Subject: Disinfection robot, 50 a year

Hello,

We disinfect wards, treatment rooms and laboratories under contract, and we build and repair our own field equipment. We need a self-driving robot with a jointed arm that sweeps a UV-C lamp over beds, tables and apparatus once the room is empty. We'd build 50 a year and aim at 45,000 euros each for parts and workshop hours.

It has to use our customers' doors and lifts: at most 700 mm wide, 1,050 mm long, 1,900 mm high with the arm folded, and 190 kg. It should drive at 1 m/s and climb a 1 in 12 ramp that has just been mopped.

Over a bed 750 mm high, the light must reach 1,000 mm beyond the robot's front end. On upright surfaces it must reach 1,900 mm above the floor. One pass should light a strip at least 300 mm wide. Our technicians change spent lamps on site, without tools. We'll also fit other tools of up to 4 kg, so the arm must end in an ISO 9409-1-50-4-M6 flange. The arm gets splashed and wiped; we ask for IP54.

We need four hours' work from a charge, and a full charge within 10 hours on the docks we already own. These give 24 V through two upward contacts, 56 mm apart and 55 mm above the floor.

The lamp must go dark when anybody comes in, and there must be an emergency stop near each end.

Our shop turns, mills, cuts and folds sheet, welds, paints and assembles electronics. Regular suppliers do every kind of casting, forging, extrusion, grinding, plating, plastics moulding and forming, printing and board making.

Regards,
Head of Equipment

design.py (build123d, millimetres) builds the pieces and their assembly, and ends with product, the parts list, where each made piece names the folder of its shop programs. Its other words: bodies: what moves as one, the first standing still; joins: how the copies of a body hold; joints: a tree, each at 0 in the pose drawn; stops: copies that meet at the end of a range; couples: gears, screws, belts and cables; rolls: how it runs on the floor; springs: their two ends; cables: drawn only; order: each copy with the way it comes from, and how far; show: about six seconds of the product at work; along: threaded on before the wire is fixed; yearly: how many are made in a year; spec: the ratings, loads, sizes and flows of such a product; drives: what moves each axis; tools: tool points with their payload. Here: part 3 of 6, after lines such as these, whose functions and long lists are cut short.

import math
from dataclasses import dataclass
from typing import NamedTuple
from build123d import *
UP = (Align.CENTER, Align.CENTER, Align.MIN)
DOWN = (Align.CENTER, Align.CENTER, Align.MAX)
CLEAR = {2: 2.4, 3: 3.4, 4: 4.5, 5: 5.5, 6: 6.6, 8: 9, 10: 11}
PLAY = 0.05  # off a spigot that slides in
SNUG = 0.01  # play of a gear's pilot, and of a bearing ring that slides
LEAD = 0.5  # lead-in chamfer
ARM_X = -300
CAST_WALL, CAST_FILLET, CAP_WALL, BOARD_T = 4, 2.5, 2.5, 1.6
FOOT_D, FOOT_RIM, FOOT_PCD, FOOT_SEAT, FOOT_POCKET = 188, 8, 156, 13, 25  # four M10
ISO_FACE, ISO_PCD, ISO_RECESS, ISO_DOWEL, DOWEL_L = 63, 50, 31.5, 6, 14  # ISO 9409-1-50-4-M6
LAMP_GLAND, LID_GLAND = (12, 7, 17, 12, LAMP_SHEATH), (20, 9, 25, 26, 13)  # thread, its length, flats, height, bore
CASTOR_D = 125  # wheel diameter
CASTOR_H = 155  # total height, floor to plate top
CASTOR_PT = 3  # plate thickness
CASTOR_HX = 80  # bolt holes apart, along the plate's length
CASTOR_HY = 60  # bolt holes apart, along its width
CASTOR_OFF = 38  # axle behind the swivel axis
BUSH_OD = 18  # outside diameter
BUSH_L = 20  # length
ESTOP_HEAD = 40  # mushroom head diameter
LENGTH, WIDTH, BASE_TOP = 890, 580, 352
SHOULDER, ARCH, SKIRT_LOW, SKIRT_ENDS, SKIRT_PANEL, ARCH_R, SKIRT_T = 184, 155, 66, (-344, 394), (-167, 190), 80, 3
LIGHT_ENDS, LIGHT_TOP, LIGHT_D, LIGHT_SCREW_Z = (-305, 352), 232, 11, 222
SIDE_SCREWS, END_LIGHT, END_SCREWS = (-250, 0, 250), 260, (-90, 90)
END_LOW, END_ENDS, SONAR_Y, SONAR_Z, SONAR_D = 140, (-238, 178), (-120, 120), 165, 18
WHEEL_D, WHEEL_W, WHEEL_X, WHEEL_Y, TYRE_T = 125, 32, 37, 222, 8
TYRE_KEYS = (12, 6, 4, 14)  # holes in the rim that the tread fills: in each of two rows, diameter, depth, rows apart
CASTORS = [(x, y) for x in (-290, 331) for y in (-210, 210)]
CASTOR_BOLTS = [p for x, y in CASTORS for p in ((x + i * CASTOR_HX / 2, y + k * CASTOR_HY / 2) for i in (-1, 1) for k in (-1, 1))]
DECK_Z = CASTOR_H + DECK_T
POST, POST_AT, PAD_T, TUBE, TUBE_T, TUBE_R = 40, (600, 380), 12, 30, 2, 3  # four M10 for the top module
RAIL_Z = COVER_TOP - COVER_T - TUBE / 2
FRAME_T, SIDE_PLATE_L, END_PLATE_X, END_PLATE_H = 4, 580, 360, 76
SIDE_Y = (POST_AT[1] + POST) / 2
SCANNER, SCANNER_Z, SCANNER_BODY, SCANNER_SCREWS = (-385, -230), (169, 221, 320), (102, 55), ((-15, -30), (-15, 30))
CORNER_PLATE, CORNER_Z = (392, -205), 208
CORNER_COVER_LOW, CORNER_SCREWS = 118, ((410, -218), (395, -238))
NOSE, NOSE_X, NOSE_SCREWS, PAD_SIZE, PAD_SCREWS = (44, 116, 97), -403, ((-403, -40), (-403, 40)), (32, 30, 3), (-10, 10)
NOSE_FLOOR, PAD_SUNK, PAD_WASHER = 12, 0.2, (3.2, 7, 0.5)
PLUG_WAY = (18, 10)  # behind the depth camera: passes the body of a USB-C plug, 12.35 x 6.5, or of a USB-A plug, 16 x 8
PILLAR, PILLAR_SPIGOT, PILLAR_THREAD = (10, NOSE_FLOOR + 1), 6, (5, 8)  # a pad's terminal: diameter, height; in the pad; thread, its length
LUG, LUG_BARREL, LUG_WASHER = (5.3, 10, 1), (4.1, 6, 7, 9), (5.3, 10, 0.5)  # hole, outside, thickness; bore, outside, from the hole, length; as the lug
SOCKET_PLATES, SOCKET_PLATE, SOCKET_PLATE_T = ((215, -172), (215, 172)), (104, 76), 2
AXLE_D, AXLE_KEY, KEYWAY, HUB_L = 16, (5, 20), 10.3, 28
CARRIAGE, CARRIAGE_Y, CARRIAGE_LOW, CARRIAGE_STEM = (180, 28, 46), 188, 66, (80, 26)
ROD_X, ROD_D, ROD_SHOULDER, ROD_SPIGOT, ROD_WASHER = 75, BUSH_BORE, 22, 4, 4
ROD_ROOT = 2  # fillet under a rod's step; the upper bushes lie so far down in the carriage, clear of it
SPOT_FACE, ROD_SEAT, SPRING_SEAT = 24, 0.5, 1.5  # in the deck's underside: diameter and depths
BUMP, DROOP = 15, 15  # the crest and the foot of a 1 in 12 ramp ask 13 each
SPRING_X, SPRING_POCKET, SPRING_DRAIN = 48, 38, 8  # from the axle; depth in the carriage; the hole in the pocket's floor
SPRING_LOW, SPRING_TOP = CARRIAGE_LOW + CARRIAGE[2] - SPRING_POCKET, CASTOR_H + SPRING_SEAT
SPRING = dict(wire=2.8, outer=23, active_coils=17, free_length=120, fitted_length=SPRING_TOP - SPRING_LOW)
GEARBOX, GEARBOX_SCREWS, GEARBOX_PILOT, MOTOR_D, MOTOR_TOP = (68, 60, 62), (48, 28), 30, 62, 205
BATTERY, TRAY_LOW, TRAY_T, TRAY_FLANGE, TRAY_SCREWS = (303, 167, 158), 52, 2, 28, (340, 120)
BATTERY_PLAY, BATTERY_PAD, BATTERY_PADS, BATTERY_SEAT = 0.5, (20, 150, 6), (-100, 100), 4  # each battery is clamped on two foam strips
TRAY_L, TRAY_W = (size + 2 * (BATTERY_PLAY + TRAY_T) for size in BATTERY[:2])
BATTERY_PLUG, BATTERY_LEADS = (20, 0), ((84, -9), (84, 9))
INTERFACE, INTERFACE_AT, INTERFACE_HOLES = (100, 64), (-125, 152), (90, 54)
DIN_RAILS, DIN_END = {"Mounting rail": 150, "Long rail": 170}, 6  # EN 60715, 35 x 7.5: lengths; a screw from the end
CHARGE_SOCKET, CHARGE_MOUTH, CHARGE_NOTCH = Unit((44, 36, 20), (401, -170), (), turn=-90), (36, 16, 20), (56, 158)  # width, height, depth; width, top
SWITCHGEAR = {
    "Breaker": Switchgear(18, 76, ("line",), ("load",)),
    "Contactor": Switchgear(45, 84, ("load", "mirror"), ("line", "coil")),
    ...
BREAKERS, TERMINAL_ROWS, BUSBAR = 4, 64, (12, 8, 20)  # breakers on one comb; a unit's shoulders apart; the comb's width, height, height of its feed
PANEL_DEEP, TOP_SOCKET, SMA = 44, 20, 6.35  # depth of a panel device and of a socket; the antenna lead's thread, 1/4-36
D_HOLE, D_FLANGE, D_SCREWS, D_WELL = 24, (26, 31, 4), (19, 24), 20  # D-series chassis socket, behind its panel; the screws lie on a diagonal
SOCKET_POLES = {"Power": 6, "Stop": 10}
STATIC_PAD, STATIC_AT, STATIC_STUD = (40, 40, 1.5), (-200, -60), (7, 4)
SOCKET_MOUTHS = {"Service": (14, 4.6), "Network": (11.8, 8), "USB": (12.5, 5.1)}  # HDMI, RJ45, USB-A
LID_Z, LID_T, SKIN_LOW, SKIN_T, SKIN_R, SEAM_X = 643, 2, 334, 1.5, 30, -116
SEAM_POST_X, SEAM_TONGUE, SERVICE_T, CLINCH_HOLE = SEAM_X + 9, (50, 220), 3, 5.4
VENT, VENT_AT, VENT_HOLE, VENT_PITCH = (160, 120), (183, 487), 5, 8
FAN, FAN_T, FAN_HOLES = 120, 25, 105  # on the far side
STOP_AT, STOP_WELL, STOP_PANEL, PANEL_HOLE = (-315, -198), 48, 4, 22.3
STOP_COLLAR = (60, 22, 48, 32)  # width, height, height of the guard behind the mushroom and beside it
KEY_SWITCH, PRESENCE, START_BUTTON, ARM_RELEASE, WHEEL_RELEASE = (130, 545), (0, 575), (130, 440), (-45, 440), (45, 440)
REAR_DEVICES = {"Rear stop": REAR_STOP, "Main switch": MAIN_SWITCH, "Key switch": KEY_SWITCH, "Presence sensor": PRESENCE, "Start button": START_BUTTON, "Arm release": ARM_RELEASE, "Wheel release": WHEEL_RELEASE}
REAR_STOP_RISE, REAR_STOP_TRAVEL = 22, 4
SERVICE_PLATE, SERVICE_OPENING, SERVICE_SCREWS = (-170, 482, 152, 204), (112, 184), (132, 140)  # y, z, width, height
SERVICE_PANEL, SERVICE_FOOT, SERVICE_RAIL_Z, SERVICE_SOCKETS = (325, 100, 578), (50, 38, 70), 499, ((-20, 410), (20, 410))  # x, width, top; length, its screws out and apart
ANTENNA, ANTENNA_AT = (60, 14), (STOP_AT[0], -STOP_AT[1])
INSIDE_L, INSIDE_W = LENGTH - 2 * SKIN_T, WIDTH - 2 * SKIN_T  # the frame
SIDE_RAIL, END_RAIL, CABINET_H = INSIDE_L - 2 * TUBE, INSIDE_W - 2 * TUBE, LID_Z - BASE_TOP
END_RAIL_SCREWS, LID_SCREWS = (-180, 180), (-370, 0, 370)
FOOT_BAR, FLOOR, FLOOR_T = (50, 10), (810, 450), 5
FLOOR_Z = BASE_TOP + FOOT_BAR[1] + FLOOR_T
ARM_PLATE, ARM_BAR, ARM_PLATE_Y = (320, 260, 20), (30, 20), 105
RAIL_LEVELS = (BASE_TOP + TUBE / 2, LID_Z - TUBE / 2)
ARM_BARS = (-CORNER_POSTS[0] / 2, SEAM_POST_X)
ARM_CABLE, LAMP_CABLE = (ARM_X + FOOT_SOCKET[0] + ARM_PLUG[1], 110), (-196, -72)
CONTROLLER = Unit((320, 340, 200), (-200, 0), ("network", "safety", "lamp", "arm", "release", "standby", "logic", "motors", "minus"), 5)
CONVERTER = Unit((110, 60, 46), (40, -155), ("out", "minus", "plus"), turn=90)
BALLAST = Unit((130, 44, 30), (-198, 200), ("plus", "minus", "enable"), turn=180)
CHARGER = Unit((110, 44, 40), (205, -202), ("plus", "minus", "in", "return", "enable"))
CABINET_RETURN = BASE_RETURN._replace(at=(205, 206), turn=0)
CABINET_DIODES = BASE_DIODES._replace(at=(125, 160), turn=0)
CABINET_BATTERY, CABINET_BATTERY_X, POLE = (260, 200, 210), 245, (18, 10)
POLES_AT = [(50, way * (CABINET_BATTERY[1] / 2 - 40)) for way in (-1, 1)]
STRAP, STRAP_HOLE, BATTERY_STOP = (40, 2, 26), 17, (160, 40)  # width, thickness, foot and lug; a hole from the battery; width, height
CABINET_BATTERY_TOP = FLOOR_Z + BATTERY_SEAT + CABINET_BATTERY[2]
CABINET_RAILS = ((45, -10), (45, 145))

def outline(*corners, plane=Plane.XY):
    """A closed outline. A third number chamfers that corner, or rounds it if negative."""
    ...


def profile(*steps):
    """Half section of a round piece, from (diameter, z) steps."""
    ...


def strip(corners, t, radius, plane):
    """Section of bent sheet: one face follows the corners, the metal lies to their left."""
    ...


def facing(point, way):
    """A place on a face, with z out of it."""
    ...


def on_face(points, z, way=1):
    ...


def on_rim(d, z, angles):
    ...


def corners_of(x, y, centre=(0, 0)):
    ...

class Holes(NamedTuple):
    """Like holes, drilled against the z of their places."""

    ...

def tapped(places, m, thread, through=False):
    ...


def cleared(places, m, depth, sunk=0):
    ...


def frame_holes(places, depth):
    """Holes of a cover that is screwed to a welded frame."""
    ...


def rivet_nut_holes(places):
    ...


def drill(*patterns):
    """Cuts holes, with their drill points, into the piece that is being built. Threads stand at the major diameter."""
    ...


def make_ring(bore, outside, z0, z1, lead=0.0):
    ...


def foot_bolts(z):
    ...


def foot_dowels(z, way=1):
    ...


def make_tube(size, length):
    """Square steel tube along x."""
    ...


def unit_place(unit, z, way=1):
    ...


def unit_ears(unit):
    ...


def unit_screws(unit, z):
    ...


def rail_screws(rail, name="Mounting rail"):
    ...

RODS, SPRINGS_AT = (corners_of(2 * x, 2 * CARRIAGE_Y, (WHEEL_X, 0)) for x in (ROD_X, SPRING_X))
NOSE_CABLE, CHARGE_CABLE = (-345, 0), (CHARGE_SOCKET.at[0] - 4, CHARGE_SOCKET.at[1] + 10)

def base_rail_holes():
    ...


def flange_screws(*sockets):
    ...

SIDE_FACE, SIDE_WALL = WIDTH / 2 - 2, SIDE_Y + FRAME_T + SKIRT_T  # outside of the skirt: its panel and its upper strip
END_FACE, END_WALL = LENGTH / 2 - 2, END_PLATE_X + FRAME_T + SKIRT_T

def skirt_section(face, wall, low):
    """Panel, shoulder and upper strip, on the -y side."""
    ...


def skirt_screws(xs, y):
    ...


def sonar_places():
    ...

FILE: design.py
def make_end_cover():
    (a, b), half = END_ENDS, END_LIGHT / 2
    with BuildPart() as cover:
        extrude(skirt_section(END_FACE, END_WALL, END_LOW), WIDTH / 2, both=True)
        extrude(outline((a, -LENGTH), (a, 12 - END_FACE), (-b, 12 - END_FACE), (-half, -END_WALL - 10), (-half, 0), (half, 0), (half, -END_WALL - 10), (b, 12 - END_FACE), (b, -LENGTH)), LIGHT_TOP, mode=Mode.INTERSECT)
        with BuildSketch(Plane.XZ.offset(END_FACE)):  # way in for the charger's plug
            with Locations((CHARGE_SOCKET.at[1], END_LOW)):
                RectangleRounded(CHARGE_NOTCH[0], 2 * (CHARGE_NOTCH[1] - END_LOW), 4)
        extrude(amount=-SKIRT_T, mode=Mode.SUBTRACT)
        drill(frame_holes(skirt_screws(END_SCREWS, END_WALL), SKIRT_T), Holes(sonar_places(), SONAR_D, SKIRT_T + 1))
    return cover.part


def diffuser_corners():
    """Section of the light band: out from the upper strip, and up from the shoulder. The LED strip lies in its channel."""
    top = LIGHT_TOP - SHOULDER
    return [(0, 28), (-LIGHT_D + 3, 28), (-LIGHT_D + 3, 12), (0, 12), (0, 9), (-LIGHT_D + 3, 9), (-LIGHT_D + 3, 0), (-52, 0), (-52, 2.5), (-LIGHT_D - 4, 3), (-LIGHT_D, 7), (-LIGHT_D, 31), (-3, 31), (-3, top), (0, top)]


def diffuser_holes(xs):
    return [cleared([facing((x, -3, LIGHT_SCREW_Z - SHOULDER), (0, -1, 0)) for x in xs], 4, 3)]


def make_diffuser(ends, xs):
    with BuildPart() as diffuser:
        extrude(outline(*diffuser_corners(), plane=Plane.YZ.offset(ends[0])), ends[1] - ends[0])
        drill(*diffuser_holes(xs))
    return diffuser.part


def make_led_strip(ends):
    with BuildPart() as leds:
        with Locations((sum(ends) / 2, 0, 20)):
            Box(ends[1] - ends[0] - 10, 3, 10, align=(Align.CENTER, Align.MAX, Align.CENTER))
    return leds.part


def make_corner_cover():
    x0, y1 = SKIRT_ENDS[1] + 3, END_ENDS[0] - 3
    with BuildPart() as cover:
        for wall, mode in ((0, Mode.ADD), (SKIRT_T, Mode.SUBTRACT)):
            with BuildPart(mode=mode) as body:
                x, y = END_FACE - wall, wall - SIDE_FACE
                extrude(outline((x - 150, y), (x, y, wall - 42), (x, y + 150), (x - 150, y + 150), plane=Plane.XY.offset(CORNER_COVER_LOW)), SHOULDER - wall - CORNER_COVER_LOW)
                fillet(body.edges().group_by(Axis.Z)[-1], 10 - wall)
        extrude(outline((x0, -WIDTH), (LENGTH, -WIDTH), (LENGTH, y1), (END_FACE - 15, y1), (END_FACE - 15, -184), (378, -234), (x0, -262)), SHOULDER, mode=Mode.INTERSECT)
        with Locations(*on_face(CORNER_SCREWS, DECK_Z)):  # legs on the deck
            Cylinder(6.5, SHOULDER - DECK_Z - 1, align=UP)
        drill(cleared(on_face(CORNER_SCREWS, SHOULDER), 4, SHOULDER - DECK_Z, SHOULDER - DECK_Z - 5))
    return cover.part


NOSE_LOW, DEPTH_CAMERA = CASTOR_H - NOSE[2], (25, 90, 25)
PAD_AT = [(NOSE_X, way * 28) for way in (-1, 1)]


def pad_screws(z, way=-1):
    return on_face([(x, y + side) for x, y in PAD_AT for side in PAD_SCREWS], z, way)


def make_nose():
    """Hangs under the front of the deck, with the depth camera in its window and the charging pads beneath."""
    with BuildPart() as nose:
        extrude(outline((NOSE_X - NOSE[0] / 2, CASTOR_H), (NOSE_X - NOSE[0] / 2, NOSE_LOW, -6), (NOSE_X + NOSE[0] / 2, NOSE_LOW, -6), (NOSE_X + NOSE[0] / 2, CASTOR_H), plane=Plane.XZ), NOSE[1] / 2, both=True)
        with Locations((NOSE_X - NOSE[0] / 2, 0, NOSE_LOW + 50)):
            Box(DEPTH_CAMERA[0], DEPTH_CAMERA[1] + 0.6, DEPTH_CAMERA[2] + 0.6, align=(Align.MIN, Align.CENTER, Align.CENTER), mode=Mode.SUBTRACT)
        for z, height in ((NOSE_LOW + NOSE_FLOOR, 22), (NOSE_LOW + 66, 16)):  # pockets from behind
            with Locations((NOSE_X - NOSE[0] / 2 + 3, 0, z)):
                Box(NOSE[0], NOSE[1] - 6, height, align=(Align.MIN, Align.CENTER, Align.MIN), mode=Mode.SUBTRACT)
        with BuildSketch(Plane.YZ.offset(NOSE_X + NOSE[0] / 2)):  # way for the camera's plug
            with Locations((0, NOSE_LOW + 50)):
                RectangleRounded(*PLUG_WAY, 2)
        extrude(amount=DEPTH_CAMERA[0] - NOSE[0], mode=Mode.SUBTRACT)
        with BuildSketch(Plane.XY.offset(NOSE_LOW)):  # slots, open to the rear, that the pads' pillars slide into
            with Locations(*[(x + NOSE[0] / 2, y) for x, y in PAD_AT]):
                SlotCenterToCenter(NOSE[0], PILLAR[0] + 1)
        extrude(amount=NOSE_FLOOR, mode=Mode.SUBTRACT)
        drill(Holes(on_face(NOSE_SCREWS, CASTOR_H), 3.8, 14), cleared(pad_screws(NOSE_LOW), 3, NOSE_FLOOR), cleared(depth_camera_screws(), 3, 19, 15))
    return nose.part


def depth_camera_screws(x=NOSE_X + NOSE[0] / 2):
    return [facing((x, y, NOSE_LOW + 50), (1, 0, 0)) for y in (-22.5, 22.5)]


def depth_camera_holes():
    return [tapped(depth_camera_screws(NOSE_X - NOSE[0] / 2 + DEPTH_CAMERA[0]), 3, 7)]


def make_depth_camera():
    x = NOSE_X - NOSE[0] / 2
    with BuildPart() as camera:
        with BuildSketch(Plane.YZ.offset(x)):
            with Locations((0, NOSE_LOW + 50)):
                SlotOverall(*DEPTH_CAMERA[1:])
        extrude(amount=DEPTH_CAMERA[0])
        with Locations(*[facing((x, y, NOSE_LOW + 50), (-1, 0, 0)) for y in (-30, -8, 18, 32)]):  # lenses
            Cylinder(4.5, 2, mode=Mode.SUBTRACT)
        drill(*depth_camera_holes())
    return camera.part

def charging_pad_holes():
    return [Holes(on_face([(0, y) for y in PAD_SCREWS], PAD_SIZE[2]), CLEAR[3], PAD_SIZE[2] + 0.5, sink=2.24 * 3 + 2 * PAD_SUNK), Holes([Pos(0, 0, PAD_SIZE[2])], PILLAR_SPIGOT, PAD_SIZE[2] + 0.5)]


def make_charging_pad():
    """Its two screws lie under the contact face and only hold it; the current leaves by the pillar in its middle."""
    with BuildPart() as pad:
        with BuildSketch():
            RectangleRounded(*PAD_SIZE[:2], 4)
        extrude(amount=PAD_SIZE[2])
        drill(*charging_pad_holes())
    return pad.part


def pillar_holes():
    return [tapped([Pos(0, 0, PILLAR[1])], *PILLAR_THREAD)]


def make_pad_pillar(holes=True):
    """Stands on the pad and reaches through the nose's floor, so that the lead's lug is clamped metal to metal."""
    (d, height), spigot, low = PILLAR, PILLAR_SPIGOT - 2 * PLAY, PAD_SUNK - PAD_SIZE[2]
    with BuildPart() as pillar:
        revolve(profile((0, low), (spigot, low, 0.3), (spigot, 0), (d, 0), (d, height, 0.3), (0, height)), Axis.Z)
        if holes:
            drill(*pillar_holes())
    return pillar.part


def make_ring_lug():
    """Its barrel points along x."""
    (hole, d, t), (bore, barrel, start, length) = LUG, LUG_BARREL
    with BuildPart() as lug:
        Cylinder(d / 2, t, align=UP)
        Box(start + 1, barrel - 2, t, align=(Align.MIN, Align.CENTER, Align.MIN))
        with Locations(facing((start, 0, barrel / 2 + t / 4), (1, 0, 0))):
            Cylinder(barrel / 2, length, align=UP)
            with Locations((0, 0, 1)):
                Cylinder(bore / 2, length, align=UP, mode=Mode.SUBTRACT)
        Cylinder(hole / 2, t, align=UP, mode=Mode.SUBTRACT)
    return lug.part


# ================================================================ wheels
# a drive unit's own z is the axle, outward from the middle of the tread; its y points up
CARRIAGE_Z = CARRIAGE_Y - WHEEL_Y + CARRIAGE[1] / 2  # the carriage's outer face
GEARBOX_Z = CARRIAGE_Z - CARRIAGE[1]
CARRIAGE_UP = (CARRIAGE_LOW - WHEEL_D / 2, CARRIAGE_LOW + CARRIAGE[2] - WHEEL_D / 2)


def on_carriage(x):
    """Two places on the carriage's top, that far from the axle."""
    return [facing((way * x, CARRIAGE_UP[1], CARRIAGE_Y - WHEEL_Y), (0, 1, 0)) for way in (-1, 1)]


def carriage_holes():
    return [cleared(on_face(corners_of(*GEARBOX_SCREWS), CARRIAGE_Z), 5, CARRIAGE[1], 16), Holes(on_carriage(ROD_X), BUSH_OD, CARRIAGE[2] + 1, ream=True),
            Holes(on_carriage(SPRING_X), SPRING_DRAIN, CARRIAGE[2] + 3, bore=(SPOT_FACE, SPRING_POCKET))]


def carriage_outline():
    (low, top), half, stem = CARRIAGE_UP, CARRIAGE[0] / 2, CARRIAGE_STEM[0] / 2
    side = [(stem, low - CARRIAGE_STEM[1], -6), (stem, low, -10), (half, low), (half, top)]
    return outline(*side, *[(-x, *rest) for x, *rest in side[::-1]], plane=Plane.XY.offset(GEARBOX_Z))


def make_carriage():
    """Carries the gearmotor; its two ears slide on rods, and each has a drained pocket for a spring."""
    with BuildPart() as carriage:
        extrude(carriage_outline(), CARRIAGE[1])
        Cylinder(GEARBOX_PILOT / 2, 200, mode=Mode.SUBTRACT)
        drill(*carriage_holes())
    return carriage.part


ROD_LOW, ROD_STEP = CARRIAGE_LOW - DROOP, CARRIAGE_LOW + CARRIAGE[2] + BUMP


def guide_rod_holes():
    return [tapped([Pos(0, 0, CASTOR_H + ROD_SPIGOT)], 8, 16), tapped([facing((0, 0, ROD_LOW), (0, 0, -1))], 6, 12)]


def make_guide_rod(play, holes=True):
    """Its spigot stands in the deck; its step and the washer under its end stop the carriage."""
    spigot, seat, top = ROD_D - 2 * SNUG, CASTOR_H + ROD_SEAT, CASTOR_H + ROD_SPIGOT
    with BuildPart() as rod:
        revolve(profile((0, ROD_LOW), (ROD_D - play, ROD_LOW, LEAD), (ROD_D - play, ROD_STEP, -ROD_ROOT), (ROD_SHOULDER, ROD_STEP, LEAD), (ROD_SHOULDER, seat, 0.3), (spigot, seat), (spigot, top, LEAD), (0, top)), Axis.Z)
        if holes:
            drill(*guide_rod_holes())
    return rod.part


def make_wheel_spring():
    return make_ring(SPRING["outer"] - 2 * SPRING["wire"], SPRING["outer"], 0, SPRING["fitted_length"])


def gearmotor_holes():
    return [tapped(on_face(corners_of(*GEARBOX_SCREWS), GEARBOX_Z), 5, 9)]


def make_gearmotor_case():
    """Bevel gearbox with the motor, brake and encoder standing on it."""
    middle = GEARBOX_Z - GEARBOX[1] / 2
    with BuildPart() as case:
        with Locations((0, 0, middle)):
            Box(GEARBOX[0], GEARBOX[2], GEARBOX[1])
        fillet(case.edges().filter_by(Axis.Z), 8)
        with Locations((0, 0, GEARBOX_Z)):
            Cylinder((GEARBOX_PILOT - PLAY) / 2, 10, align=UP)
        with Locations(facing((0, GEARBOX[2] / 2, middle), (0, 1, 0))):
            with Locations((0, 0, 22)):
                Cylinder(MOTOR_D / 2, MOTOR_TOP - 95, align=UP)
            Cylinder(MOTOR_D / 2 - 3, MOTOR_TOP - GEARBOX[2] / 2, align=UP)
        revolve(profile((0, GEARBOX_Z + 10), (AXLE_D + 4.2, GEARBOX_Z + 10), (AXLE_D + 4.2, middle + 10.1), (48.2, middle + 10.1), (48.2, middle - 0.1), (0, middle - 0.1)), Axis.Z, mode=Mode.SUBTRACT)
        drill(*gearmotor_holes())
    return case.part


def axle_holes():
    return [tapped([Pos(0, 0, HUB_L - WHEEL_W / 2 - 2.5)], 6, 14)]


def make_gearmotor_shaft():
    """Output shaft with its crown wheel and its key, DIN 6885 5 x 5."""
    middle, hub = GEARBOX_Z - GEARBOX[1] / 2, -WHEEL_W / 2 - 2
    with BuildPart() as shaft:
        revolve(profile((0, middle), (48, middle), (48, middle + 10), (AXLE_D + 4, middle + 10), (AXLE_D + 4, hub), (AXLE_D - 0.02, hub), (AXLE_D - 0.02, hub + HUB_L - 0.5, LEAD), (0, hub + HUB_L - 0.5)), Axis.Z)
        with Locations((AXLE_D / 2 - 0.5, 0, hub + HUB_L / 2)):
            Box(AXLE_KEY[0], AXLE_KEY[0] - 0.02, AXLE_KEY[1])
        drill(*axle_holes())
    return shaft.part


def tyre_keys():
    count, d, depth, apart = TYRE_KEYS
    return Holes([p for way in (-1, 1) for p in on_rim(WHEEL_D - 2 * TYRE_T, way * apart / 2, [360 * (k + 0.5) / count for k in range(count)])], d, depth)


def make_wheel_hub():
    rim, half, low = WHEEL_D - 2 * TYRE_T, WHEEL_W / 2, -WHEEL_W / 2 - 2
    with BuildPart() as hub:
        revolve(profile((AXLE_D, low, LEAD), (36, low, LEAD), (40, -half), (rim, -half), (rim, half), (rim - 10, half, LEAD), (rim - 14, low + HUB_L), (AXLE_D, low + HUB_L, LEAD)), Axis.Z)
        Box(KEYWAY, AXLE_KEY[0], 2 * WHEEL_W, align=(Align.MIN, Align.CENTER, Align.CENTER), mode=Mode.SUBTRACT)  # keyway
        drill(tyre_keys())
    return hub.part


def make_tyre():
    """Moulded on the blasted and primed rim, and into its holes."""
    rim, half, (_, d, depth, _) = WHEEL_D - 2 * TYRE_T, WHEEL_W / 2, TYRE_KEYS
    with BuildPart() as tyre:
        revolve(profile((rim, -half), (WHEEL_D - 0.6, -half, -4), (WHEEL_D, 0), (WHEEL_D - 0.6, half, -4), (rim, half)), Axis.Z)
        with BuildPart(mode=Mode.PRIVATE) as key:
            revolve(profile((0, 1), (d, 1), (d, -depth), (0, -depth - 0.3 * d)), Axis.Z)
        with Locations(*tyre_keys().places):
            add(key.part)
    return tyre.part


# ================================================================ battery box
def make_battery_tray():
    x, y, top = TRAY_L / 2, TRAY_W / 2, DECK_Z
    with BuildPart() as tray:
        extrude(strip([(-x - TRAY_FLANGE, top), (-x, top), (-x, TRAY_LOW), (x, TRAY_LOW), (x, top), (x + TRAY_FLANGE, top)], TRAY_T, 2, Plane.XZ), y - 2 * TRAY_T - 1, both=True)
        extrude(strip([(-y, CASTOR_H - 40), (-y, TRAY_LOW), (y, TRAY_LOW), (y, CASTOR_H - 40)], TRAY_T, 2, Plane.YZ), x - 2 * TRAY_T - 1, both=True)
        drill(cleared(on_face(corners_of(*TRAY_SCREWS), top + TRAY_T), 5, TRAY_T))
    return tray.part


BATTERY_TOP = TRAY_LOW + TRAY_T + BATTERY_SEAT + BATTERY[2]


def battery_plug_screws(z):
    return on_face([(BATTERY_PLUG[0] + x, BATTERY_PLUG[1]) for x in (-4, 15)], z)


def make_battery_lid():
    x, low = TRAY_L / 2 - TRAY_T, DECK_Z + TRAY_T
    with BuildPart() as lid:
        extrude(strip([(-x - TRAY_T - TRAY_FLANGE, low), (-x, low), (-x, BATTERY_TOP), (x, BATTERY_TOP), (x, low), (x + TRAY_T + TRAY_FLANGE, low)], TRAY_T, 2, Plane.XZ), TRAY_W / 2 - 2 * TRAY_T - 1, both=True)
        drill(cleared(on_face(corners_of(*TRAY_SCREWS), low + TRAY_T), 5, TRAY_T), Holes(on_face(BATTERY_LEADS, BATTERY_TOP + TRAY_T), 11, TRAY_T + 1), cleared(battery_plug_screws(BATTERY_TOP + TRAY_T), 3, TRAY_T))
    return lid.part


def make_battery(size, well=None):
    with BuildPart() as battery:
        Box(*size, align=UP)
        fillet(battery.edges(), 5)
        if well:  # the leads leave a well in the top
            with Locations((*well, size[2])):
                Box(110, 44, 16, mode=Mode.SUBTRACT)
        else:
            with Locations(*on_face(POLES_AT, size[2])):
                Cylinder(POLE[0] / 2, POLE[1], align=UP)
    return battery.part


def make_pole_boot():
    d, height = POLE
    with BuildPart() as boot:
        revolve(profile((d - 0.6, 0), (d + 5, 0), (d + 5, height + 4, -2), (10, height + 4), (10, height + 2), (d - 0.6, height + 2)), Axis.Z)
    return boot.part


def make_battery_pad():
    """Drawn free: the battery squeezes it by a third."""
    with BuildPart() as pad:
        Box(*BATTERY_PAD, align=UP)
    return pad.part


def make_battery_plug():
    """A mated pair of 50 A two-pole plugs."""
    with BuildPart() as plug:
        with BuildSketch(Plane.YZ.offset(24)):
            with Locations((0, 8)):
                RectangleRounded(35, 16, 5)
        extrude(amount=-82)
        with Locations((-17, 0, 0)):
            Box(14, 37, 17, align=UP)
        with Locations((11, 0, 8)):  # grip ribs
            with GridLocations(6, 34, 4, 2):
                Box(2, 3, 9)
        with Locations((-42, 0, 16)):  # groove between the loose half's poles
            Box(32, 5, 6, mode=Mode.SUBTRACT)
        drill(cleared(on_face([(-4, 0), (15, 0)], 16), 3, 16))
    return plug.part


def make_grommet(hole, panel, bore):
    with BuildPart() as grommet:
        revolve(profile((bore, 2), (hole + 4, 2, -1), (hole + 4, 0), (hole, 0), (hole, -panel), (hole + 1.5, -panel), (hole, -panel - 1.5), (bore, -panel - 1.5)), Axis.Z)
    return grommet.part


# ================================================================ electrics, bought
def port_pitch(unit):
    return min(24, (unit.size[0] - 10) / len(unit.ports))


def make_unit(unit, top="plain"):
    """A boxed unit with fixing ears, a row of sockets on its -y side, and fins, perforation or a cone on top."""
    length, width, height = unit.size
    with BuildPart() as box:
        with BuildSketch():
            RectangleRounded(length, width, 4)
        extrude(amount=height)
        Box(length + 4 * unit.m + 8, width - 10, 2, align=UP)
        with Locations((0, 0, height)):
            if top == "fins":
                with GridLocations(1, 10, 1, int(width / 10) - 1):
                    Box(length, 6, 12, mode=Mode.SUBTRACT)
            elif top == "holes":
                with GridLocations(12, 12, int(length / 12) - 1, int(width / 12) - 1):
                    Box(7, 7, 3, mode=Mode.SUBTRACT)
            elif top == "cone":
                Cone(10, width / 2 - 5, 10, align=DOWN, mode=Mode.SUBTRACT)
        if unit.ports:
            with Locations((0, -width / 2, min(height / 2, 40))):
                with GridLocations(port_pitch(unit), 1, len(unit.ports), 1):
                    Box(2 * port_pitch(unit) / 3, 10, 10, mode=Mode.SUBTRACT)
        drill(cleared(on_face(unit_ears(unit), 2), unit.m, 2))
    return box.part


def make_charging_socket():
    """Its mouth looks out through the notch in the rear end cover."""
    width, height, depth = CHARGE_MOUTH
    with BuildPart() as socket:
        add(make_unit(CHARGE_SOCKET))
        with BuildSketch(Plane.XZ.offset(CHARGE_SOCKET.size[1] / 2)):
            with Locations((0, CHARGE_SOCKET.size[2] / 2)):
                RectangleRounded(width, height, 2)
                with GridLocations(width / 2, 1, 2, 1):  # contacts
                    Circle(3, mode=Mode.SUBTRACT)
                with Locations((0, height / 2)):  # key
                    Rectangle(4, 6, mode=Mode.SUBTRACT)
        extrude(amount=-depth, mode=Mode.SUBTRACT)
    return socket.part


def make_din_rail(name):
    with BuildPart() as rail:
        extrude(outline((-17.5, 7.5), (-17.5, 6.5), (-13.5, 6.5), (-13.5, 0), (13.5, 0), (13.5, 6.5), (17.5, 6.5), (17.5, 7.5), (12.5, 7.5), (12.5, 1), (-12.5, 1), (-12.5, 7.5), plane=Plane.YZ), DIN_RAILS[name] / 2, both=True)
        drill(cleared(rail_screws(Pos(0, 0, 1), name), 4, 1))
    return rail.part


def rail_terminals(gear):
    """x and y of each terminal, by its name."""
    rows = ((gear.near, -TERMINAL_ROWS / 2), (gear.far, TERMINAL_ROWS / 2))
    return {name: (gear.width * ((k + 0.5) / len(row) - 0.5), y) for row, y in rows for k, name in enumerate(row)}


def make_rail_unit(gear, lever=False):
    """Switchgear that clips on a rail, with its terminals on both shoulders."""
    width, height = gear.width, gear.height
    catch = [(-20.5, 3), (-20.5, 20), (-18.7, 20), (-18.7, 3), (-17.9, 3), (-16.9, 6), (-16.9, 6.5), (-17.5, 6.5), (-17.5, 20), (-16.5, 20), (-16.5, 7.5)]  # springy arm with a barb
    with BuildPart() as unit:
        extrude(outline((-41, 3), *catch, *[(-y, z) for y, z in catch[::-1]], (41, 3), (41, height - 20), (22.5, height - 20), (22.5, height),
                        (-22.5, height), (-22.5, height - 20), (-41, height - 20), plane=Plane.YZ), width / 2, both=True)
        with Locations((0, 0, height - 20)):
            with Locations(*rail_terminals(gear).values()):
                Cylinder(3, 10, mode=Mode.SUBTRACT)
        if lever:
            with Locations((0, 4, height)):
                Box(width - 6, 8, 8, align=UP)
    return unit.part


def make_busbar():
    """Insulated comb with a feed terminal; its pins are pushed into the breakers' screwless line terminals."""
    (width, height, feed), pitch = BUSBAR, SWITCHGEAR["Breaker"].width
    with BuildPart() as bar:
        Box(BREAKERS * pitch - 2, width, height, align=UP)
        Box(pitch, width, feed, align=UP)
        with GridLocations(pitch, 1, BREAKERS, 1):
            Cylinder(3, 5, align=DOWN)
        with Locations((0, 0, feed)):
            Cylinder(3, 10, mode=Mode.SUBTRACT)
    return bar.part


def scanner_holes():
    return [tapped(on_face(SCANNER_SCREWS, SCANNER_Z[2]), 5, 9)]


def make_scanner_body():
    width, back = SCANNER_BODY
    with BuildPart() as body:
        with BuildSketch(Plane.XY.offset(SCANNER_Z[1])):
            Circle(width / 2)
            Rectangle(back, width, align=(Align.MAX, Align.CENTER))
        extrude(amount=SCANNER_Z[2] - SCANNER_Z[1])
        drill(*scanner_holes())
    return body.part


def make_scanner_window():
    with BuildPart() as window:
        revolve(profile((0, SCANNER_Z[0]), (96, SCANNER_Z[0], 2), (96, SCANNER_Z[0] + 12), (92, SCANNER_Z[0] + 12), (74, SCANNER_Z[1]), (0, SCANNER_Z[1])), Axis.Z)
    return window.part


def make_sonar():
    with BuildPart() as sonar:
        revolve(profile((0, -16), (SONAR_D, -16, 1), (SONAR_D, 0), (SONAR_D + 4, 0), (SONAR_D + 4, 1.5, LEAD), (14, 1.5), (14, 1), (0, 1)), Axis.Z)
    return sonar.part


def make_panel_body(collar):
    """Fixed part of a 22 mm panel device: collar, threaded barrel and contacts. z = 0 is the panel's front."""
    with BuildPart() as body:
        revolve(profile((0, -PANEL_DEEP), (19, -PANEL_DEEP, 1), (19, -13), (22, -13, LEAD), (22, 0), (28, 0), (28, collar, 0.8), (12.2, collar), (12.2, -10), (0, -10)), Axis.Z)
    return body.part


def make_panel_nut(d=22):
    with BuildPart() as nut:
        with BuildSketch():
            RegularPolygon(d / 2 + 2.5, 12, major_radius=False)
            Circle(d / 2, mode=Mode.SUBTRACT)
        extrude(amount=-5)
    return nut.part


def make_panel_head(kind, collar):
    """Moving part of a panel device."""
    with BuildPart() as head:
        revolve(profile((0, -4), (12, -4), (12, collar + 0.2), (0, collar + 0.2)), Axis.Z)
        if kind == "knob":
            with BuildSketch(Plane.XY.offset(collar + 0.2)):
                Circle(22)
                with PolarLocations(26, 8):
                    Circle(6, mode=Mode.SUBTRACT)
            extrude(amount=17)
            with Locations((-9, 0, collar + 17.2), (9, 0, collar + 17.2)):  # sunk screw heads
                Cylinder(3, 4, mode=Mode.SUBTRACT)
                with Locations((0, 0, -2)):
                    Cylinder(2.5, 1.5, align=UP)
        elif kind == "mushroom":
            low = collar + REAR_STOP_TRAVEL
            revolve(profile((0, collar), (12, collar), (12, low), (ESTOP_HEAD, low, -1.5), (ESTOP_HEAD, REAR_STOP_RISE, -7), (0, REAR_STOP_RISE)), Axis.Z)
        else:
            with Locations((0, 0, collar + 0.2)):
                Cylinder(11, 2.5, align=UP)
                if kind == "key":
                    Box(18, 2.5, 20, align=UP)
    return head.part


def chassis_socket_holes():
    return [tapped(flange_screws(Pos(0, 0, -SOCKET_PLATE_T)), 3, D_FLANGE[2] + 0.5, True)]


def make_chassis_socket(kind):
    """Its rim stands through the panel; z = 0 is the front of a socket plate."""
    rim, floor = D_HOLE - 0.4, -10
    with BuildPart() as socket:
        revolve(profile((0, -TOP_SOCKET), (rim, -TOP_SOCKET, 1), (rim, 3, LEAD), (D_WELL, 3), (D_WELL, floor), (0, floor)), Axis.Z)
        with BuildSketch(Plane.XY.offset(-SOCKET_PLATE_T)):
            RectangleRounded(*D_FLANGE[:2], 3)
            Circle(D_WELL / 2, mode=Mode.SUBTRACT)
        extrude(amount=-D_FLANGE[2])
        drill(*chassis_socket_holes())
        if kind == "Antenna":  # RP-SMA, on a closed face
            revolve(profile((0, floor), (D_WELL, floor), (D_WELL, 3), (SMA, 3), (SMA, 11, LEAD), (0, 11)), Axis.Z)
        elif kind in SOCKET_POLES:
            with Locations((0, 0, floor)):
                with PolarLocations(D_WELL / 3, SOCKET_POLES[kind]):
                    Cylinder(1, 10, mode=Mode.SUBTRACT)
        else:
            with Locations((0, 0, floor)):
                Cylinder(D_WELL / 2, 8, align=UP)
            Box(*SOCKET_MOUTHS[kind], 18, mode=Mode.SUBTRACT)
        if kind in (*SOCKET_POLES, "Network"):  # the latch's push tab
            with Locations((0, (D_WELL + 1.6) / 2, 2)):
                Box(6, 1, 6, align=UP)
    return socket.part


def make_static_pad():
    """Sticks under the top cover; the static lead's ring terminal is screwed to its stud."""
    with BuildPart() as pad:
        with BuildSketch():
            RectangleRounded(*STATIC_PAD[:2], 4)
        extrude(amount=STATIC_PAD[2])
        revolve(profile((0, 0), (STATIC_STUD[0], 0), (STATIC_STUD[0], STATIC_STUD[1], -1.5), (0, STATIC_STUD[1])), Axis.Z)
    return pad.part


def make_antenna():
    """Flat antenna with a sealed stud; the lid is its ground plane."""
    d, height = ANTENNA
    with BuildPart() as antenna:
        revolve(profile((0, -13), (22, -13, LEAD), (22, 0), (d, 0), (d - 4, height, -6), (0, height)), Axis.Z)
    return antenna.part


def make_interface_board():
    with BuildPart() as board:
        with BuildSketch():
            RectangleRounded(*INTERFACE, 3)
            with GridLocations(*INTERFACE_HOLES, 2, 2):
                Circle(1.6, mode=Mode.SUBTRACT)
        extrude(amount=BOARD_T)
    return board.part


# ================================================================ cabinet
def side_rail_holes():
    """All four rails are drilled alike."""
    return [rivet_nut_holes(on_face([(x, 0) for x in LID_SCREWS], TUBE / 2) + [facing((SEAM_POST_X, way * TUBE / 2, 0), (0, way, 0)) for way in (-1, 1)])]


def end_rail_holes():
    return [rivet_nut_holes([facing((x, -TUBE / 2, 0), (0, -1, 0)) for x in END_RAIL_SCREWS])]


def seam_post_holes():
    return [rivet_nut_holes([facing((0, -TUBE / 2, 0), (0, -1, 0))])]


def make_drilled_tube(length, holes):
    with BuildPart() as tube:
        add(make_tube(TUBE, length))
        drill(*holes)
    return tube.part


def foot_bar_holes():
    return [cleared(on_face([(way * POST_AT[1] / 2, 0) for way in (-1, 1)], FOOT_BAR[1]), 10, FOOT_BAR[1])]


def make_foot_bar():
    """Lies on the base's module pads."""
    with BuildPart() as bar:
        Box(END_RAIL, *FOOT_BAR, align=UP)
        drill(*foot_bar_holes())
    return bar.part


def arm_bar_holes():
    return [tapped(on_face([(way * ARM_PLATE_Y, 0) for way in (-1, 1)], ARM_BAR[1]), 8, ARM_BAR[1] + 0.5, True)]


def make_arm_bar(length):
    """Leads the arm's load into two posts."""
    with BuildPart() as bar:
        Box(length, *ARM_BAR, align=UP)
        drill(*arm_bar_holes())
    return bar.part


ARM_PLATE_SCREWS = [(x, way * ARM_PLATE_Y) for x in ARM_BARS for way in (-1, 1)]
ARM_PLATE_X = sum(ARM_BARS) / 2


def arm_plate_holes():
    t = ARM_PLATE[2]
    return [Holes(on_face(ARM_PLATE_SCREWS, LID_Z), CLEAR[8], t + 0.5, sink=2.24 * 8 + 0.6), tapped([Pos(ARM_X, 0) * p for p in foot_bolts(LID_Z)], 10, t + 0.5, True),
            tapped(on_face([ARM_CABLE], LID_Z), 16, t + 0.5, True), tapped(on_face([LAMP_CABLE], LID_Z), LID_GLAND[0], t + 0.5, True),
            Holes([Pos(ARM_X, 0) * p for p in foot_dowels(LID_Z)], ISO_DOWEL, 9, ream=True)]


def make_arm_plate():
    """Under the lid."""
    with BuildPart() as plate:
        with Locations((ARM_PLATE_X, 0, LID_Z)):
            Box(*ARM_PLATE, align=DOWN)
        drill(*arm_plate_holes())
    return plate.part


def strap_screws(z):
    return on_face(corners_of(STRAP[0] / 2, CABINET_BATTERY[1] + 2 * STRAP_HOLE, (CABINET_BATTERY_X, 0)), z)


def lug_screw(way):
    return facing((0, way * STRAP[1], CABINET_BATTERY_TOP + STRAP_HOLE), (0, way, 0))


def battery_stop_screws(z):
    return on_face(corners_of(CABINET_BATTERY[0] + 2 * STRAP_HOLE, BATTERY_STOP[0] - 30, (CABINET_BATTERY_X, 0)), z)


def service_panel_screws(z):
    return on_face([(SERVICE_PANEL[0] + SERVICE_FOOT[1], SERVICE_PLATE[0] + way * SERVICE_FOOT[2] / 2) for way in (-1, 1)], z)


FLOOR_RAILS = [Pos(*at, FLOOR_Z) * Rot(0, 0, 90) for at in CABINET_RAILS]


def floor_holes():
    small = [p for u in (CONVERTER, BALLAST, CHARGER, CABINET_RETURN, CABINET_DIODES) for p in unit_screws(u, FLOOR_Z)] + [p for rail in FLOOR_RAILS for p in rail_screws(rail)]
    large = unit_screws(CONTROLLER, FLOOR_Z) + strap_screws(FLOOR_Z) + battery_stop_screws(FLOOR_Z) + service_panel_screws(FLOOR_Z)
    return [tapped(large, 5, FLOOR_T + 0.5, True), tapped(small, 4, FLOOR_T + 0.5, True)]


def make_floor():
    with BuildPart() as floor:
        with BuildSketch(Plane.XY.offset(FLOOR_Z)):
            RectangleRounded(*FLOOR, 10)
            with GridLocations(*POST_AT, 2, 2):
                Circle(CLEAR[10] / 2, mode=Mode.SUBTRACT)
            with Locations(*[(x, y - math.copysign(16, y)) for x, y in SOCKET_PLATES]):
                RectangleRounded(SOCKET_PLATE[0], 36, 8, mode=Mode.SUBTRACT)
        extrude(amount=-FLOOR_T)
        drill(*floor_holes())
    return floor.part


def make_battery_strap():
    """One of a pair, which a screw through their lugs closes over the battery."""
    width, t, foot = STRAP
    y, top = CABINET_BATTERY[1] / 2 + BATTERY_PLAY, CABINET_BATTERY_TOP
    with BuildPart() as strap:
        extrude(strip([(-y - foot, FLOOR_Z), (-y, FLOOR_Z), (-y, top), (0, top), (0, top + foot)], t, 2, Plane.YZ), width / 2, both=True)
        drill(cleared([lug_screw(-1), *(Pos(-CABINET_BATTERY_X, 0) * p for p in strap_screws(FLOOR_Z + t) if p.position.Y < 0)], 5, t))
    return strap.part


def make_battery_stop():
    """An angle on the floor at each end of the battery."""
    (width, height), (_, t, foot), x = BATTERY_STOP, STRAP, CABINET_BATTERY[0] / 2 + BATTERY_PLAY
    with BuildPart() as stop:
        extrude(strip([(x, FLOOR_Z + height), (x, FLOOR_Z), (x + foot, FLOOR_Z)], t, 2, Plane.XZ), width / 2, both=True)
        drill(cleared([Pos(-CABINET_BATTERY_X, 0) * p for p in battery_stop_screws(FLOOR_Z + t) if p.position.X > CABINET_BATTERY_X], 5, t))
    return stop.part


def on_service_panel(y, z):
    return Plane((SERVICE_PANEL[0] + FRAME_T, SERVICE_PLATE[0] + y, z), x_dir=(0, 0, 1), z_dir=(1, 0, 0)).location


def service_panel_holes():
    return [tapped(rail_screws(on_service_panel(0, SERVICE_RAIL_Z)), 4, FRAME_T + 0.5, True), cleared(flange_screws(*(on_service_panel(*at) for at in SERVICE_SOCKETS)), 3, FRAME_T)]


def make_service_panel():
    """Holds the cabinet's breakers, the network switch and the computer's sockets behind the service plate."""
    x, width, top = SERVICE_PANEL
    with BuildPart() as panel:
        extrude(strip([(x, top), (x, FLOOR_Z), (x + SERVICE_FOOT[0], FLOOR_Z)], FRAME_T, FRAME_T, Plane.XZ.offset(-SERVICE_PLATE[0])), width / 2, both=True)
        drill(*service_panel_holes(), cleared(service_panel_screws(FLOOR_Z + FRAME_T), 5, FRAME_T), Holes([on_service_panel(*at) for at in SERVICE_SOCKETS], D_HOLE, FRAME_T + 1))
    return panel.part


def end_face(way, y, z):
    return facing((way * LENGTH / 2, y, z), (way, 0, 0))


def skin_end_screws(way):
    return [end_face(way, y, z) for y in END_RAIL_SCREWS for z in RAIL_LEVELS]


def seam_screws():
    return [facing((SEAM_POST_X, way * WIDTH / 2, z), (0, way, 0)) for way in (-1, 1) for z in (*RAIL_LEVELS, sum(RAIL_LEVELS) / 2)]


def fan_screws():
    return [facing((x, WIDTH / 2, z), (0, 1, 0)) for x, z in corners_of(FAN_HOLES, FAN_HOLES, VENT_AT)]


def service_screws(x=0.0):
    return [end_face(1, *at) * Pos(0, 0, x) for at in corners_of(*SERVICE_SCREWS, SERVICE_PLATE[:2])]


def vent_holes():
    """Centres of the perforation: staggered rows."""
    across, rows = int(VENT[0] / VENT_PITCH), int(VENT[1] / 7)
    return [(VENT_AT[0] + (i + k % 2 / 2 - across / 2 + 0.25) * VENT_PITCH, VENT_AT[1] + (k - (rows - 1) / 2) * 7) for k in range(rows) for i in range(across)]


def make_skin(way):
    """One of the two U-shaped skins: the front one (way -1) or the rear one."""
    seam, x, y = SEAM_X + way * 0.4, way * LENGTH / 2, way * WIDTH / 2
    with BuildPart() as skin:
        extrude(strip([(seam, -y), (x, -y), (x, y), (seam, y)], SKIN_T, SKIN_R - SKIN_T, Plane.XY.offset(SKIN_LOW)), LID_Z - 0.5 - SKIN_LOW)  # the lid lies on the frame
        drill(frame_holes(skin_end_screws(way), SKIN_T))
        if way < 0:
            drill(Holes([end_face(-1, *PRESENCE)], PANEL_HOLE, 2))
        else:
            drill(frame_holes(seam_screws(), SKIN_T), cleared(fan_screws(), 4, SKIN_T), Holes(service_screws(), CLINCH_HOLE, 2), Holes([end_face(1, *at) for at in REAR_DEVICES.values()], PANEL_HOLE, 2))
            with BuildSketch(Plane.YZ.offset(x)):  # service opening
                with Locations(SERVICE_PLATE[:2]):
                    RectangleRounded(*SERVICE_OPENING, 5)
            extrude(amount=-2 * SKIN_T, mode=Mode.SUBTRACT)
            with BuildSketch(Plane.XZ.offset(WIDTH / 2)):
                with Locations(*vent_holes()):
                    Circle(VENT_HOLE / 2)
            extrude(amount=-2 * SKIN_T, mode=Mode.SUBTRACT)
            with BuildSketch(Plane.XZ.offset(-WIDTH / 2)):  # outlet of the fan
                with Locations(VENT_AT):
                    with GridLocations(1, 10, 1, 9):
                        SlotOverall(88, 6)
            extrude(amount=2 * SKIN_T, mode=Mode.SUBTRACT)
    return skin.part


def make_service_plate():
    with BuildPart() as plate:
        with BuildSketch():
            RectangleRounded(*SERVICE_PLATE[2:], 5)
        extrude(amount=SERVICE_T)
        drill(cleared(on_face(corners_of(*SERVICE_SCREWS), SERVICE_T), 4, SERVICE_T))
    return plate.part


def make_seam_tongue():
    """Bonded inside the front skin; the middle screw of the seam clamps it between rear skin and post."""
    with BuildPart() as tongue:
        with BuildSketch():
            with Locations(((TUBE - SEAM_TONGUE[0]) / 2, 0)):
                RectangleRounded(*SEAM_TONGUE, 8)
        extrude(amount=SKIN_T)
        drill(frame_holes([Pos(0, 0, SKIN_T)], SKIN_T))
    return tongue.part


def make_filter_mat():
    with BuildPart() as mat:
        Box(VENT[0] + 24, VENT[1] + 24, 6, align=UP)
    return mat.part


def make_fan():
    with BuildPart() as fan:
        with BuildSketch():
            RectangleRounded(FAN, FAN, 6)
            Circle(FAN / 2 - 2, mode=Mode.SUBTRACT)
            Circle(21)
            with GridLocations(FAN_HOLES, FAN_HOLES, 2, 2):
                Circle(CLEAR[4] / 2, mode=Mode.SUBTRACT)
        extrude(amount=FAN_T)
        with Locations((0, 0, 1.5)):  # struts
            with PolarLocations(FAN / 4 + 9, 4, 45):
                Box(FAN / 2 - 19, 5, 3)
        with Locations(*[Rot(0, 0, 360 * k / 7) * Pos(37, 0, 14) * Rot(30, 0, 0) for k in range(7)]):  # blades
            Box(38, 26, 1.5)
    return fan.part


def lid_screws():
    return on_face([(x, way * (INSIDE_W - TUBE) / 2) for x in LID_SCREWS for way in (-1, 1)], LID_Z + LID_T)


def collar_screws(z):
    return on_face([(STOP_AT[0] + way * 23, STOP_AT[1] + way * 23) for way in (-1, 1)], z, -1)

def make_lid():
    with BuildPart() as lid:
        with BuildSketch(Plane.XY.offset(LID_Z)):
            RectangleRounded(LENGTH, WIDTH, SKIN_R)
            with Locations((ARM_X, 0)):  # the foot stands on the arm plate; sealant fills the gap round it
                Circle(FOOT_D / 2 + 1, mode=Mode.SUBTRACT)
            with Locations(ARM_CABLE):
                Circle(8.75, mode=Mode.SUBTRACT)
            with Locations(ANTENNA_AT):
                Circle(PANEL_HOLE / 2, mode=Mode.SUBTRACT)
            with Locations(LAMP_CABLE):
                Circle(LID_GLAND[0] / 2 + 0.75, mode=Mode.SUBTRACT)
            with Locations(STOP_AT):
                Circle(STOP_WELL / 2, mode=Mode.SUBTRACT)
        extrude(amount=LID_T)
        drill(frame_holes(lid_screws(), LID_T), cleared(collar_screws(LID_Z), 3, LID_T))
    return lid.part


def make_stop_collar():
    """Yellow seat of the stop button, with a guard behind the mushroom and low cheeks, over which fingers grip it."""
    width, height, guard, cheeks = STOP_COLLAR
    with BuildPart() as collar:
        with BuildSketch():
            RectangleRounded(width, width, 5)
        extrude(amount=guard)
        with BuildSketch(Plane.XY.offset(height)):
            with Locations((0, -10)):
                RectangleRounded(width - 8, width + 12, 6)
        extrude(amount=guard, mode=Mode.SUBTRACT)
        extrude(outline((-width, cheeks), (width / 2 - 20, cheeks, -4), (width / 2 - 10, guard), (-width, guard), plane=Plane.YZ), width, both=True, mode=Mode.SUBTRACT)
        Cylinder(STOP_WELL / 2, height - STOP_PANEL, align=UP, mode=Mode.SUBTRACT)
        drill(Holes([Pos(0, 0, height)], PANEL_HOLE + 0.2, STOP_PANEL + 1), Holes([Pos(-STOP_AT[0], -STOP_AT[1]) * p for p in collar_screws(0)], 2.3, 10))
    return collar.part


# ================================================================ where each copy lies, on which body, and how it gets there
places, bodies, joins, order = {}, {"base": []}, [], []
joints, couples, drives, stops, springs, cables, fasteners = [], [], [], [], [], [], {}
X, Y, Z = Vector(1, 0, 0), Vector(0, 1, 0), Vector(0, 0, 1)
# screws in the joints, necks, drive units, castors and fan are set with medium thread locker
SCREW_NAMES = {"ISO4762": "Cap screw", "ISO7380": "Button screw", "ISO10642": "Countersunk screw", "ISO4017": "Hexagon bolt", "TAPPING": "Tapping screw"}


def point(frame, *at):
    return list((frame * Pos(*at)).position) if at else list(frame.position)


def heading(frame, way):
    return list(((frame * Pos(way)).position - frame.position).normalized())


def turned(x_dir, z_dir, at=(0, 0, 0)):
    return Plane(at, x_dir=x_dir, z_dir=z_dir).location


class Bench:
    """A group that is put together aside, in its own frame."""

    def __init__(self, name, frame=Pos(), body="base"):
        self.name, self.frame, self.body, self.steps = name, frame, body, []

    def note(self, name, at=Pos(), body=None):
        places.setdefault(name, []).append(self.frame * at)
        copy = f"{name}-{len(places[name])}"
        bodies.setdefault(body or self.body, []).append(copy)
        return copy

    def way_in(self, frame, way, travel, then):
        """The last move is straight along way; then lists the moves further out."""
        way = heading(frame, way)
        return {"path": [[travel * v for v in way], *map(list, then)]} if then else {"from": way, "travel": travel}

    def step(self, copies, way, travel, then=(), **how):
        self.steps.append({"put": copies, **(self.way_in(self.frame, way, travel, then) if self.steps and "in_place" not in how else {}), **how})

    def put(self, name, at=Pos(), way=Z, travel=120, body=None, join=(), **how):
        """One copy; way is in the copy's own frame, and join names the copies that it is joined to and, last, how."""
        copy = self.note(name, at, body)
        self.step([copy], Vector(heading(at, way)), travel, **how)
        joins.extend([copy, other, join[-1]] for other in join[:-1])
        return copy

    def unit(self, parts, at=Pos(), way=Z, travel=120):
        """The parts of one bought unit, as names or (name, body)."""
        copies = [self.note(p, at) if isinstance(p, str) else self.note(p[0], at, p[1]) for p in parts]
        self.step(copies, Vector(heading(at, way)), travel)
        return copies

    def each(self, name, spots, travel, body=None, way=Z, then=()):
        """Copies that come in along their own z, in one step for each direction."""
        ways = {}
        for at in spots:
            ways.setdefault(tuple(round(v, 4) + 0 for v in heading(at, way)), []).append(self.note(name, at, body))
        for direction, copies in ways.items():
            self.step(copies, Vector(direction), travel, then)
        return [c for copies in ways.values() for c in copies]

    def screws(self, kind, m, length, spots, sunk=0.0, body=None, then=()):
        size = f"{m}x{length}" if kind == "TAPPING" else f"M{m}x{length}"
        fasteners[f"{SCREW_NAMES[kind]} {size}"] = f"{kind} {size}"
        return self.each(f"{SCREW_NAMES[kind]} {size}", [p * Pos(0, 0, -sunk) for p in spots], length + max(sunk, 0) + 3, body, then=then)

    def take(self, group, way=Z, travel=150, then=()):
        """Brings a finished group in; way is in that group's frame."""
        order.append({"group": group.name, "steps": group.steps})
        self.steps.append({"put": ["@" + group.name], **(self.way_in(group.frame, way, travel, then) if self.steps else {})})

    def rivet_nuts(self, tube, spots):
        joins.extend([nut, tube, "crimp"] for nut in self.each("Rivet nut", spots, 15))

    def panel_device(self, name, at, panel, head=True, moves=None):
        parts = self.unit([f"{name} body", (f"{name} head", moves)] if head else [name], at, travel=60)
        self.put("Panel nut", at * Pos(0, 0, -panel), -Z, 45)
        return parts

    def chassis_sockets(self, names, spots, panel):
        for name, at in zip(names, spots):
            self.put(name, at * Pos(0, 0, SOCKET_PLATE_T - panel), -Z, 30)
        self.screws("ISO7380", 3, panel + D_FLANGE[2], flange_screws(*spots))


def hinge(name, on, moves, frame, way=Z, **more):
    joints.append({"name": name, "type": "hinge", "on": on, "moves": moves, "at": point(frame), "axis": heading(frame, way), **more})


robot = Bench("robot")

# ---------------------------------------------------------------- base frame: fillet welds, then black powder coat
HALF_TURNS = (Rot(0, 0, 0), Rot(0, 0, 180))
UPRIGHT = Rot(0, -90, 0)  # a tube's x points up
BASE_POST = BASE_TOP - PAD_T - DECK_Z
deck = robot.put("Deck")
joins += [[nut, deck, "weld"] for nut in robot.each("Weld nut", on_face(CASTOR_BOLTS, DECK_Z), 10)]
posts = [robot.put("Base post", Pos(x, y, DECK_Z + BASE_POST / 2) * UPRIGHT, X, 30, join=(deck, "weld")) for x, y in corners_of(*POST_AT)]
for post, (x, y) in zip(posts, corners_of(*POST_AT)):
    robot.put("Module pad", Pos(x, y, BASE_TOP - PAD_T), travel=30, join=(post, "weld"))
for k, way in enumerate((-1, 1)):
    turn = HALF_TURNS[k]
    rail = robot.put("Base side rail", Pos(0, way * (SIDE_Y - TUBE / 2), RAIL_Z), travel=60, join=(posts[k], posts[k + 2], "weld"))
    robot.put("Base end rail", Pos(way * POST_AT[0] / 2, 0, RAIL_Z) * Rot(0, 0, 90), travel=60, join=(posts[2 * k], posts[2 * k + 1], "weld"))
    robot.put("Side plate", turn * turned(X, -Y, (0, -SIDE_Y, DECK_Z)), Y, 200, join=(deck, rail, "weld"))
    robot.put("End plate", turn * turned(Y, X, (END_PLATE_X, 0, DECK_Z)), Y, 200, join=(deck, "weld"))
    robot.put("Scanner shelf", turn, -X - Y, 100, join=(posts[3 * k], "weld"))
CORNER = turned(X + Y, X - Y, (*CORNER_PLATE, DECK_Z))
BUTTON_ROW = (-15, 15)
robot.put("Switch plate", CORNER, Y, 200, join=(deck, "weld"))
robot.put("Button plate", HALF_TURNS[1] * CORNER, Y, 200, join=(deck, "weld"))
for k, at in enumerate(places["Base side rail"], 1):
    robot.rivet_nuts(f"Base side rail-{k}", [at * p for p in base_rail_holes()[0].places])

# ---------------------------------------------------------------- castors and drive wheels
wheels = []
for k, (x, y) in enumerate(CASTORS, 1):
    at, axle = Pos(x, y, CASTOR_H) * HALF_TURNS[1], facing((-CASTOR_OFF, 0, CASTOR_D / 2 - CASTOR_H), -Y)
    parts = robot.unit(["Castor plate", ("Castor fork", f"castor fork {k}"), ("Castor wheel", f"castor wheel {k}")], at, -Z, 60)
    for way in (-1, 1):
        robot.screws("ISO4017", 8, 16, on_face([(x + i * CASTOR_HX / 2, y + way * CASTOR_HY / 2) for i in (-1, 1)], CASTOR_H - CASTOR_PT, -1), then=[(0, way * 30, 0), (0, 0, -CASTOR_H)])
    hinge(f"castor swivel {k}", "base", f"castor fork {k}", at)
    hinge(f"castor roll {k}", f"castor fork {k}", f"castor wheel {k}", at * axle)
    wheels.append([f"castor roll {k}", parts[2]])

for side, way in (("left", -1), ("right", 1)):
    axle, carriage, wheel = turned(X * -way, Y * way, (WHEEL_X, way * WHEEL_Y, WHEEL_D / 2)), f"{side} carriage", f"{side} wheel"
    tread = Bench(wheel, axle, wheel)
    hub = tread.put("Wheel hub")
    tyre = tread.put("Tyre", join=(hub, "overmould"), in_place="poured")  # injected round the hub, which stands in the mould
    drive = Bench(f"{side} drive", axle, carriage)
    block = drive.put("Carriage")
    for x in (-ROD_X, ROD_X):  # each pair of bushes is sized in line with one mandrel after pressing
        for y, up in ((CARRIAGE_UP[0], -1), (CARRIAGE_UP[1] - ROD_ROOT, 1)):
            drive.put("Guide bush", facing((x, y, CARRIAGE_Y - WHEEL_Y), Y * up) * Pos(0, 0, -BUSH_L), travel=25, join=(block, "press"))
    motor = drive.unit(["Gearmotor case", ("Gearmotor shaft", wheel)], way=-Z)
    drive.screws("ISO4762", 5, 20, carriage_holes()[0].places, carriage_holes()[0].bore[1])
    drive.take(tread, travel=50)
    hub_face = Pos(0, 0, HUB_L - WHEEL_W / 2 - 2)
    drive.put("Large washer", hub_face, travel=20, body=wheel)
    drive.screws("ISO7380", 6, 12, [hub_face], -2, wheel)
    spots = [(x, y) for x, y in RODS if y * way > 0]
    rods = [robot.put(name, at, -Z, 170) for name, at in zip(("Guide rod", "Floating rod"), on_face(spots, 0))]
    robot.each("Washer M8", on_face(spots, DECK_Z), 20, then=[(0, -way * 40, 0), (0, 0, 200)])
    robot.screws("ISO4762", 8, 16, on_face(spots, DECK_Z + ROD_WASHER), then=[(0, -way * 40, 0), (0, 0, 200)])
    for pocket in on_carriage(SPRING_X):
        at = pocket * Pos(0, 0, -SPRING_POCKET)
        x, y, _ = point(axle * at)
        springs.append({"copy": drive.put("Wheel spring", at, travel=SPRING_POCKET + 10, body="base"), "from": ["base", [x, y, SPRING_TOP]], "to": [carriage, [x, y, SPRING_LOW]]})
    robot.take(drive, -Y, 290)  # a screw clamp holds it against its springs until the washers are on
    washers = robot.each("Large washer", on_face(spots, ROD_LOW, -1), 40)
    robot.screws("ISO7380", 6, 12, on_face(spots, ROD_LOW - 2, -1))
    joints.append({"name": f"{side} suspension", "type": "slide", "on": "base", "moves": carriage, "at": [*spots[0], WHEEL_D / 2], "axis": [0, 0, 1], "range": [-DROOP, BUMP]})
    stops += [{"joint": f"{side} suspension", "at": -DROOP, "between": [block, washers[0]]}, {"joint": f"{side} suspension", "at": BUMP, "between": [block, rods[0]]}]
    hinge(wheel, carriage, wheel, axle, Z * way)
    drives.append({"joint": wheel, "by": motor, "rated": 9, "peak": 22, "speed": 1010, "brake": True})  # 0.64 N m x 16 x 0.9; 1.1 m/s
    wheels.append([wheel, tyre])

# ---------------------------------------------------------------- what the base carries
nose = Bench("nose")
nose.put("Nose")
nose.put("Depth camera", way=-X, travel=40)
nose.screws("ISO4762", 3, 10, depth_camera_screws(), 15)
for k, at in enumerate(PAD_AT, 1):  # the pillar is silver-soldered into the pad, and the pair is then plated
    contact = Bench(f"charging contact {k}", Pos(*at, NOSE_LOW))
    contact.put("Pad pillar", travel=20, join=(contact.put("Charging pad", facing((0, 0, 0), -Z)), "solder"))
    contact.put("Ring lug", Pos(0, 0, PILLAR[1]), travel=20)
    contact.put("Spring washer M5", Pos(0, 0, PILLAR[1] + LUG[2]), travel=20)
    contact.screws("ISO4762", PILLAR_THREAD[0], 8, [Pos(0, 0, PILLAR[1] + LUG[2] + LUG_WASHER[2])])
    nose.take(contact, X, 50)
nose.screws("ISO10642", 3, 20, pad_screws(NOSE_LOW - PAD_SIZE[2]), PAD_SUNK)
nose.each("Washer M3", pad_screws(NOSE_LOW + NOSE_FLOOR, 1), 8, then=[(40, 0, 0)])
nose.each("Lock nut M3", pad_screws(NOSE_LOW + NOSE_FLOOR + PAD_WASHER[2], 1), 8, then=[(40, 0, 0)])
robot.take(nose, -X, 80)
robot.screws("TAPPING", 4.8, 16, on_face(NOSE_SCREWS, DECK_Z))
robot.put("Deck grommet", Pos(*NOSE_CABLE, DECK_Z), travel=20)
robot.put("Charging socket", unit_place(CHARGE_SOCKET, CASTOR_H, -1), travel=30)
robot.screws("ISO7380", 4, 6, [unit_place(CHARGE_SOCKET, CASTOR_H, -1) * Pos(*p, 2) for p in unit_ears(CHARGE_SOCKET)])


def round_rails(at, z):
    """The moves from above that take a unit past the base's upper rails."""
    x, y = at
    aside = (-math.copysign(70, x) if abs(x) > 250 else 0, -math.copysign(25, y) if abs(y) > 100 else 0, 0)
    return [aside, (0, 0, 200)] if z == DECK_Z else [(0, 0, 280)]


def fix_unit(name, unit, z, then=None):
    robot.put(name, unit_place(unit, z), travel=40, then=then or round_rails(unit.at, z))
    robot.screws("ISO7380", unit.m, 8, unit_screws(unit, z + 2))
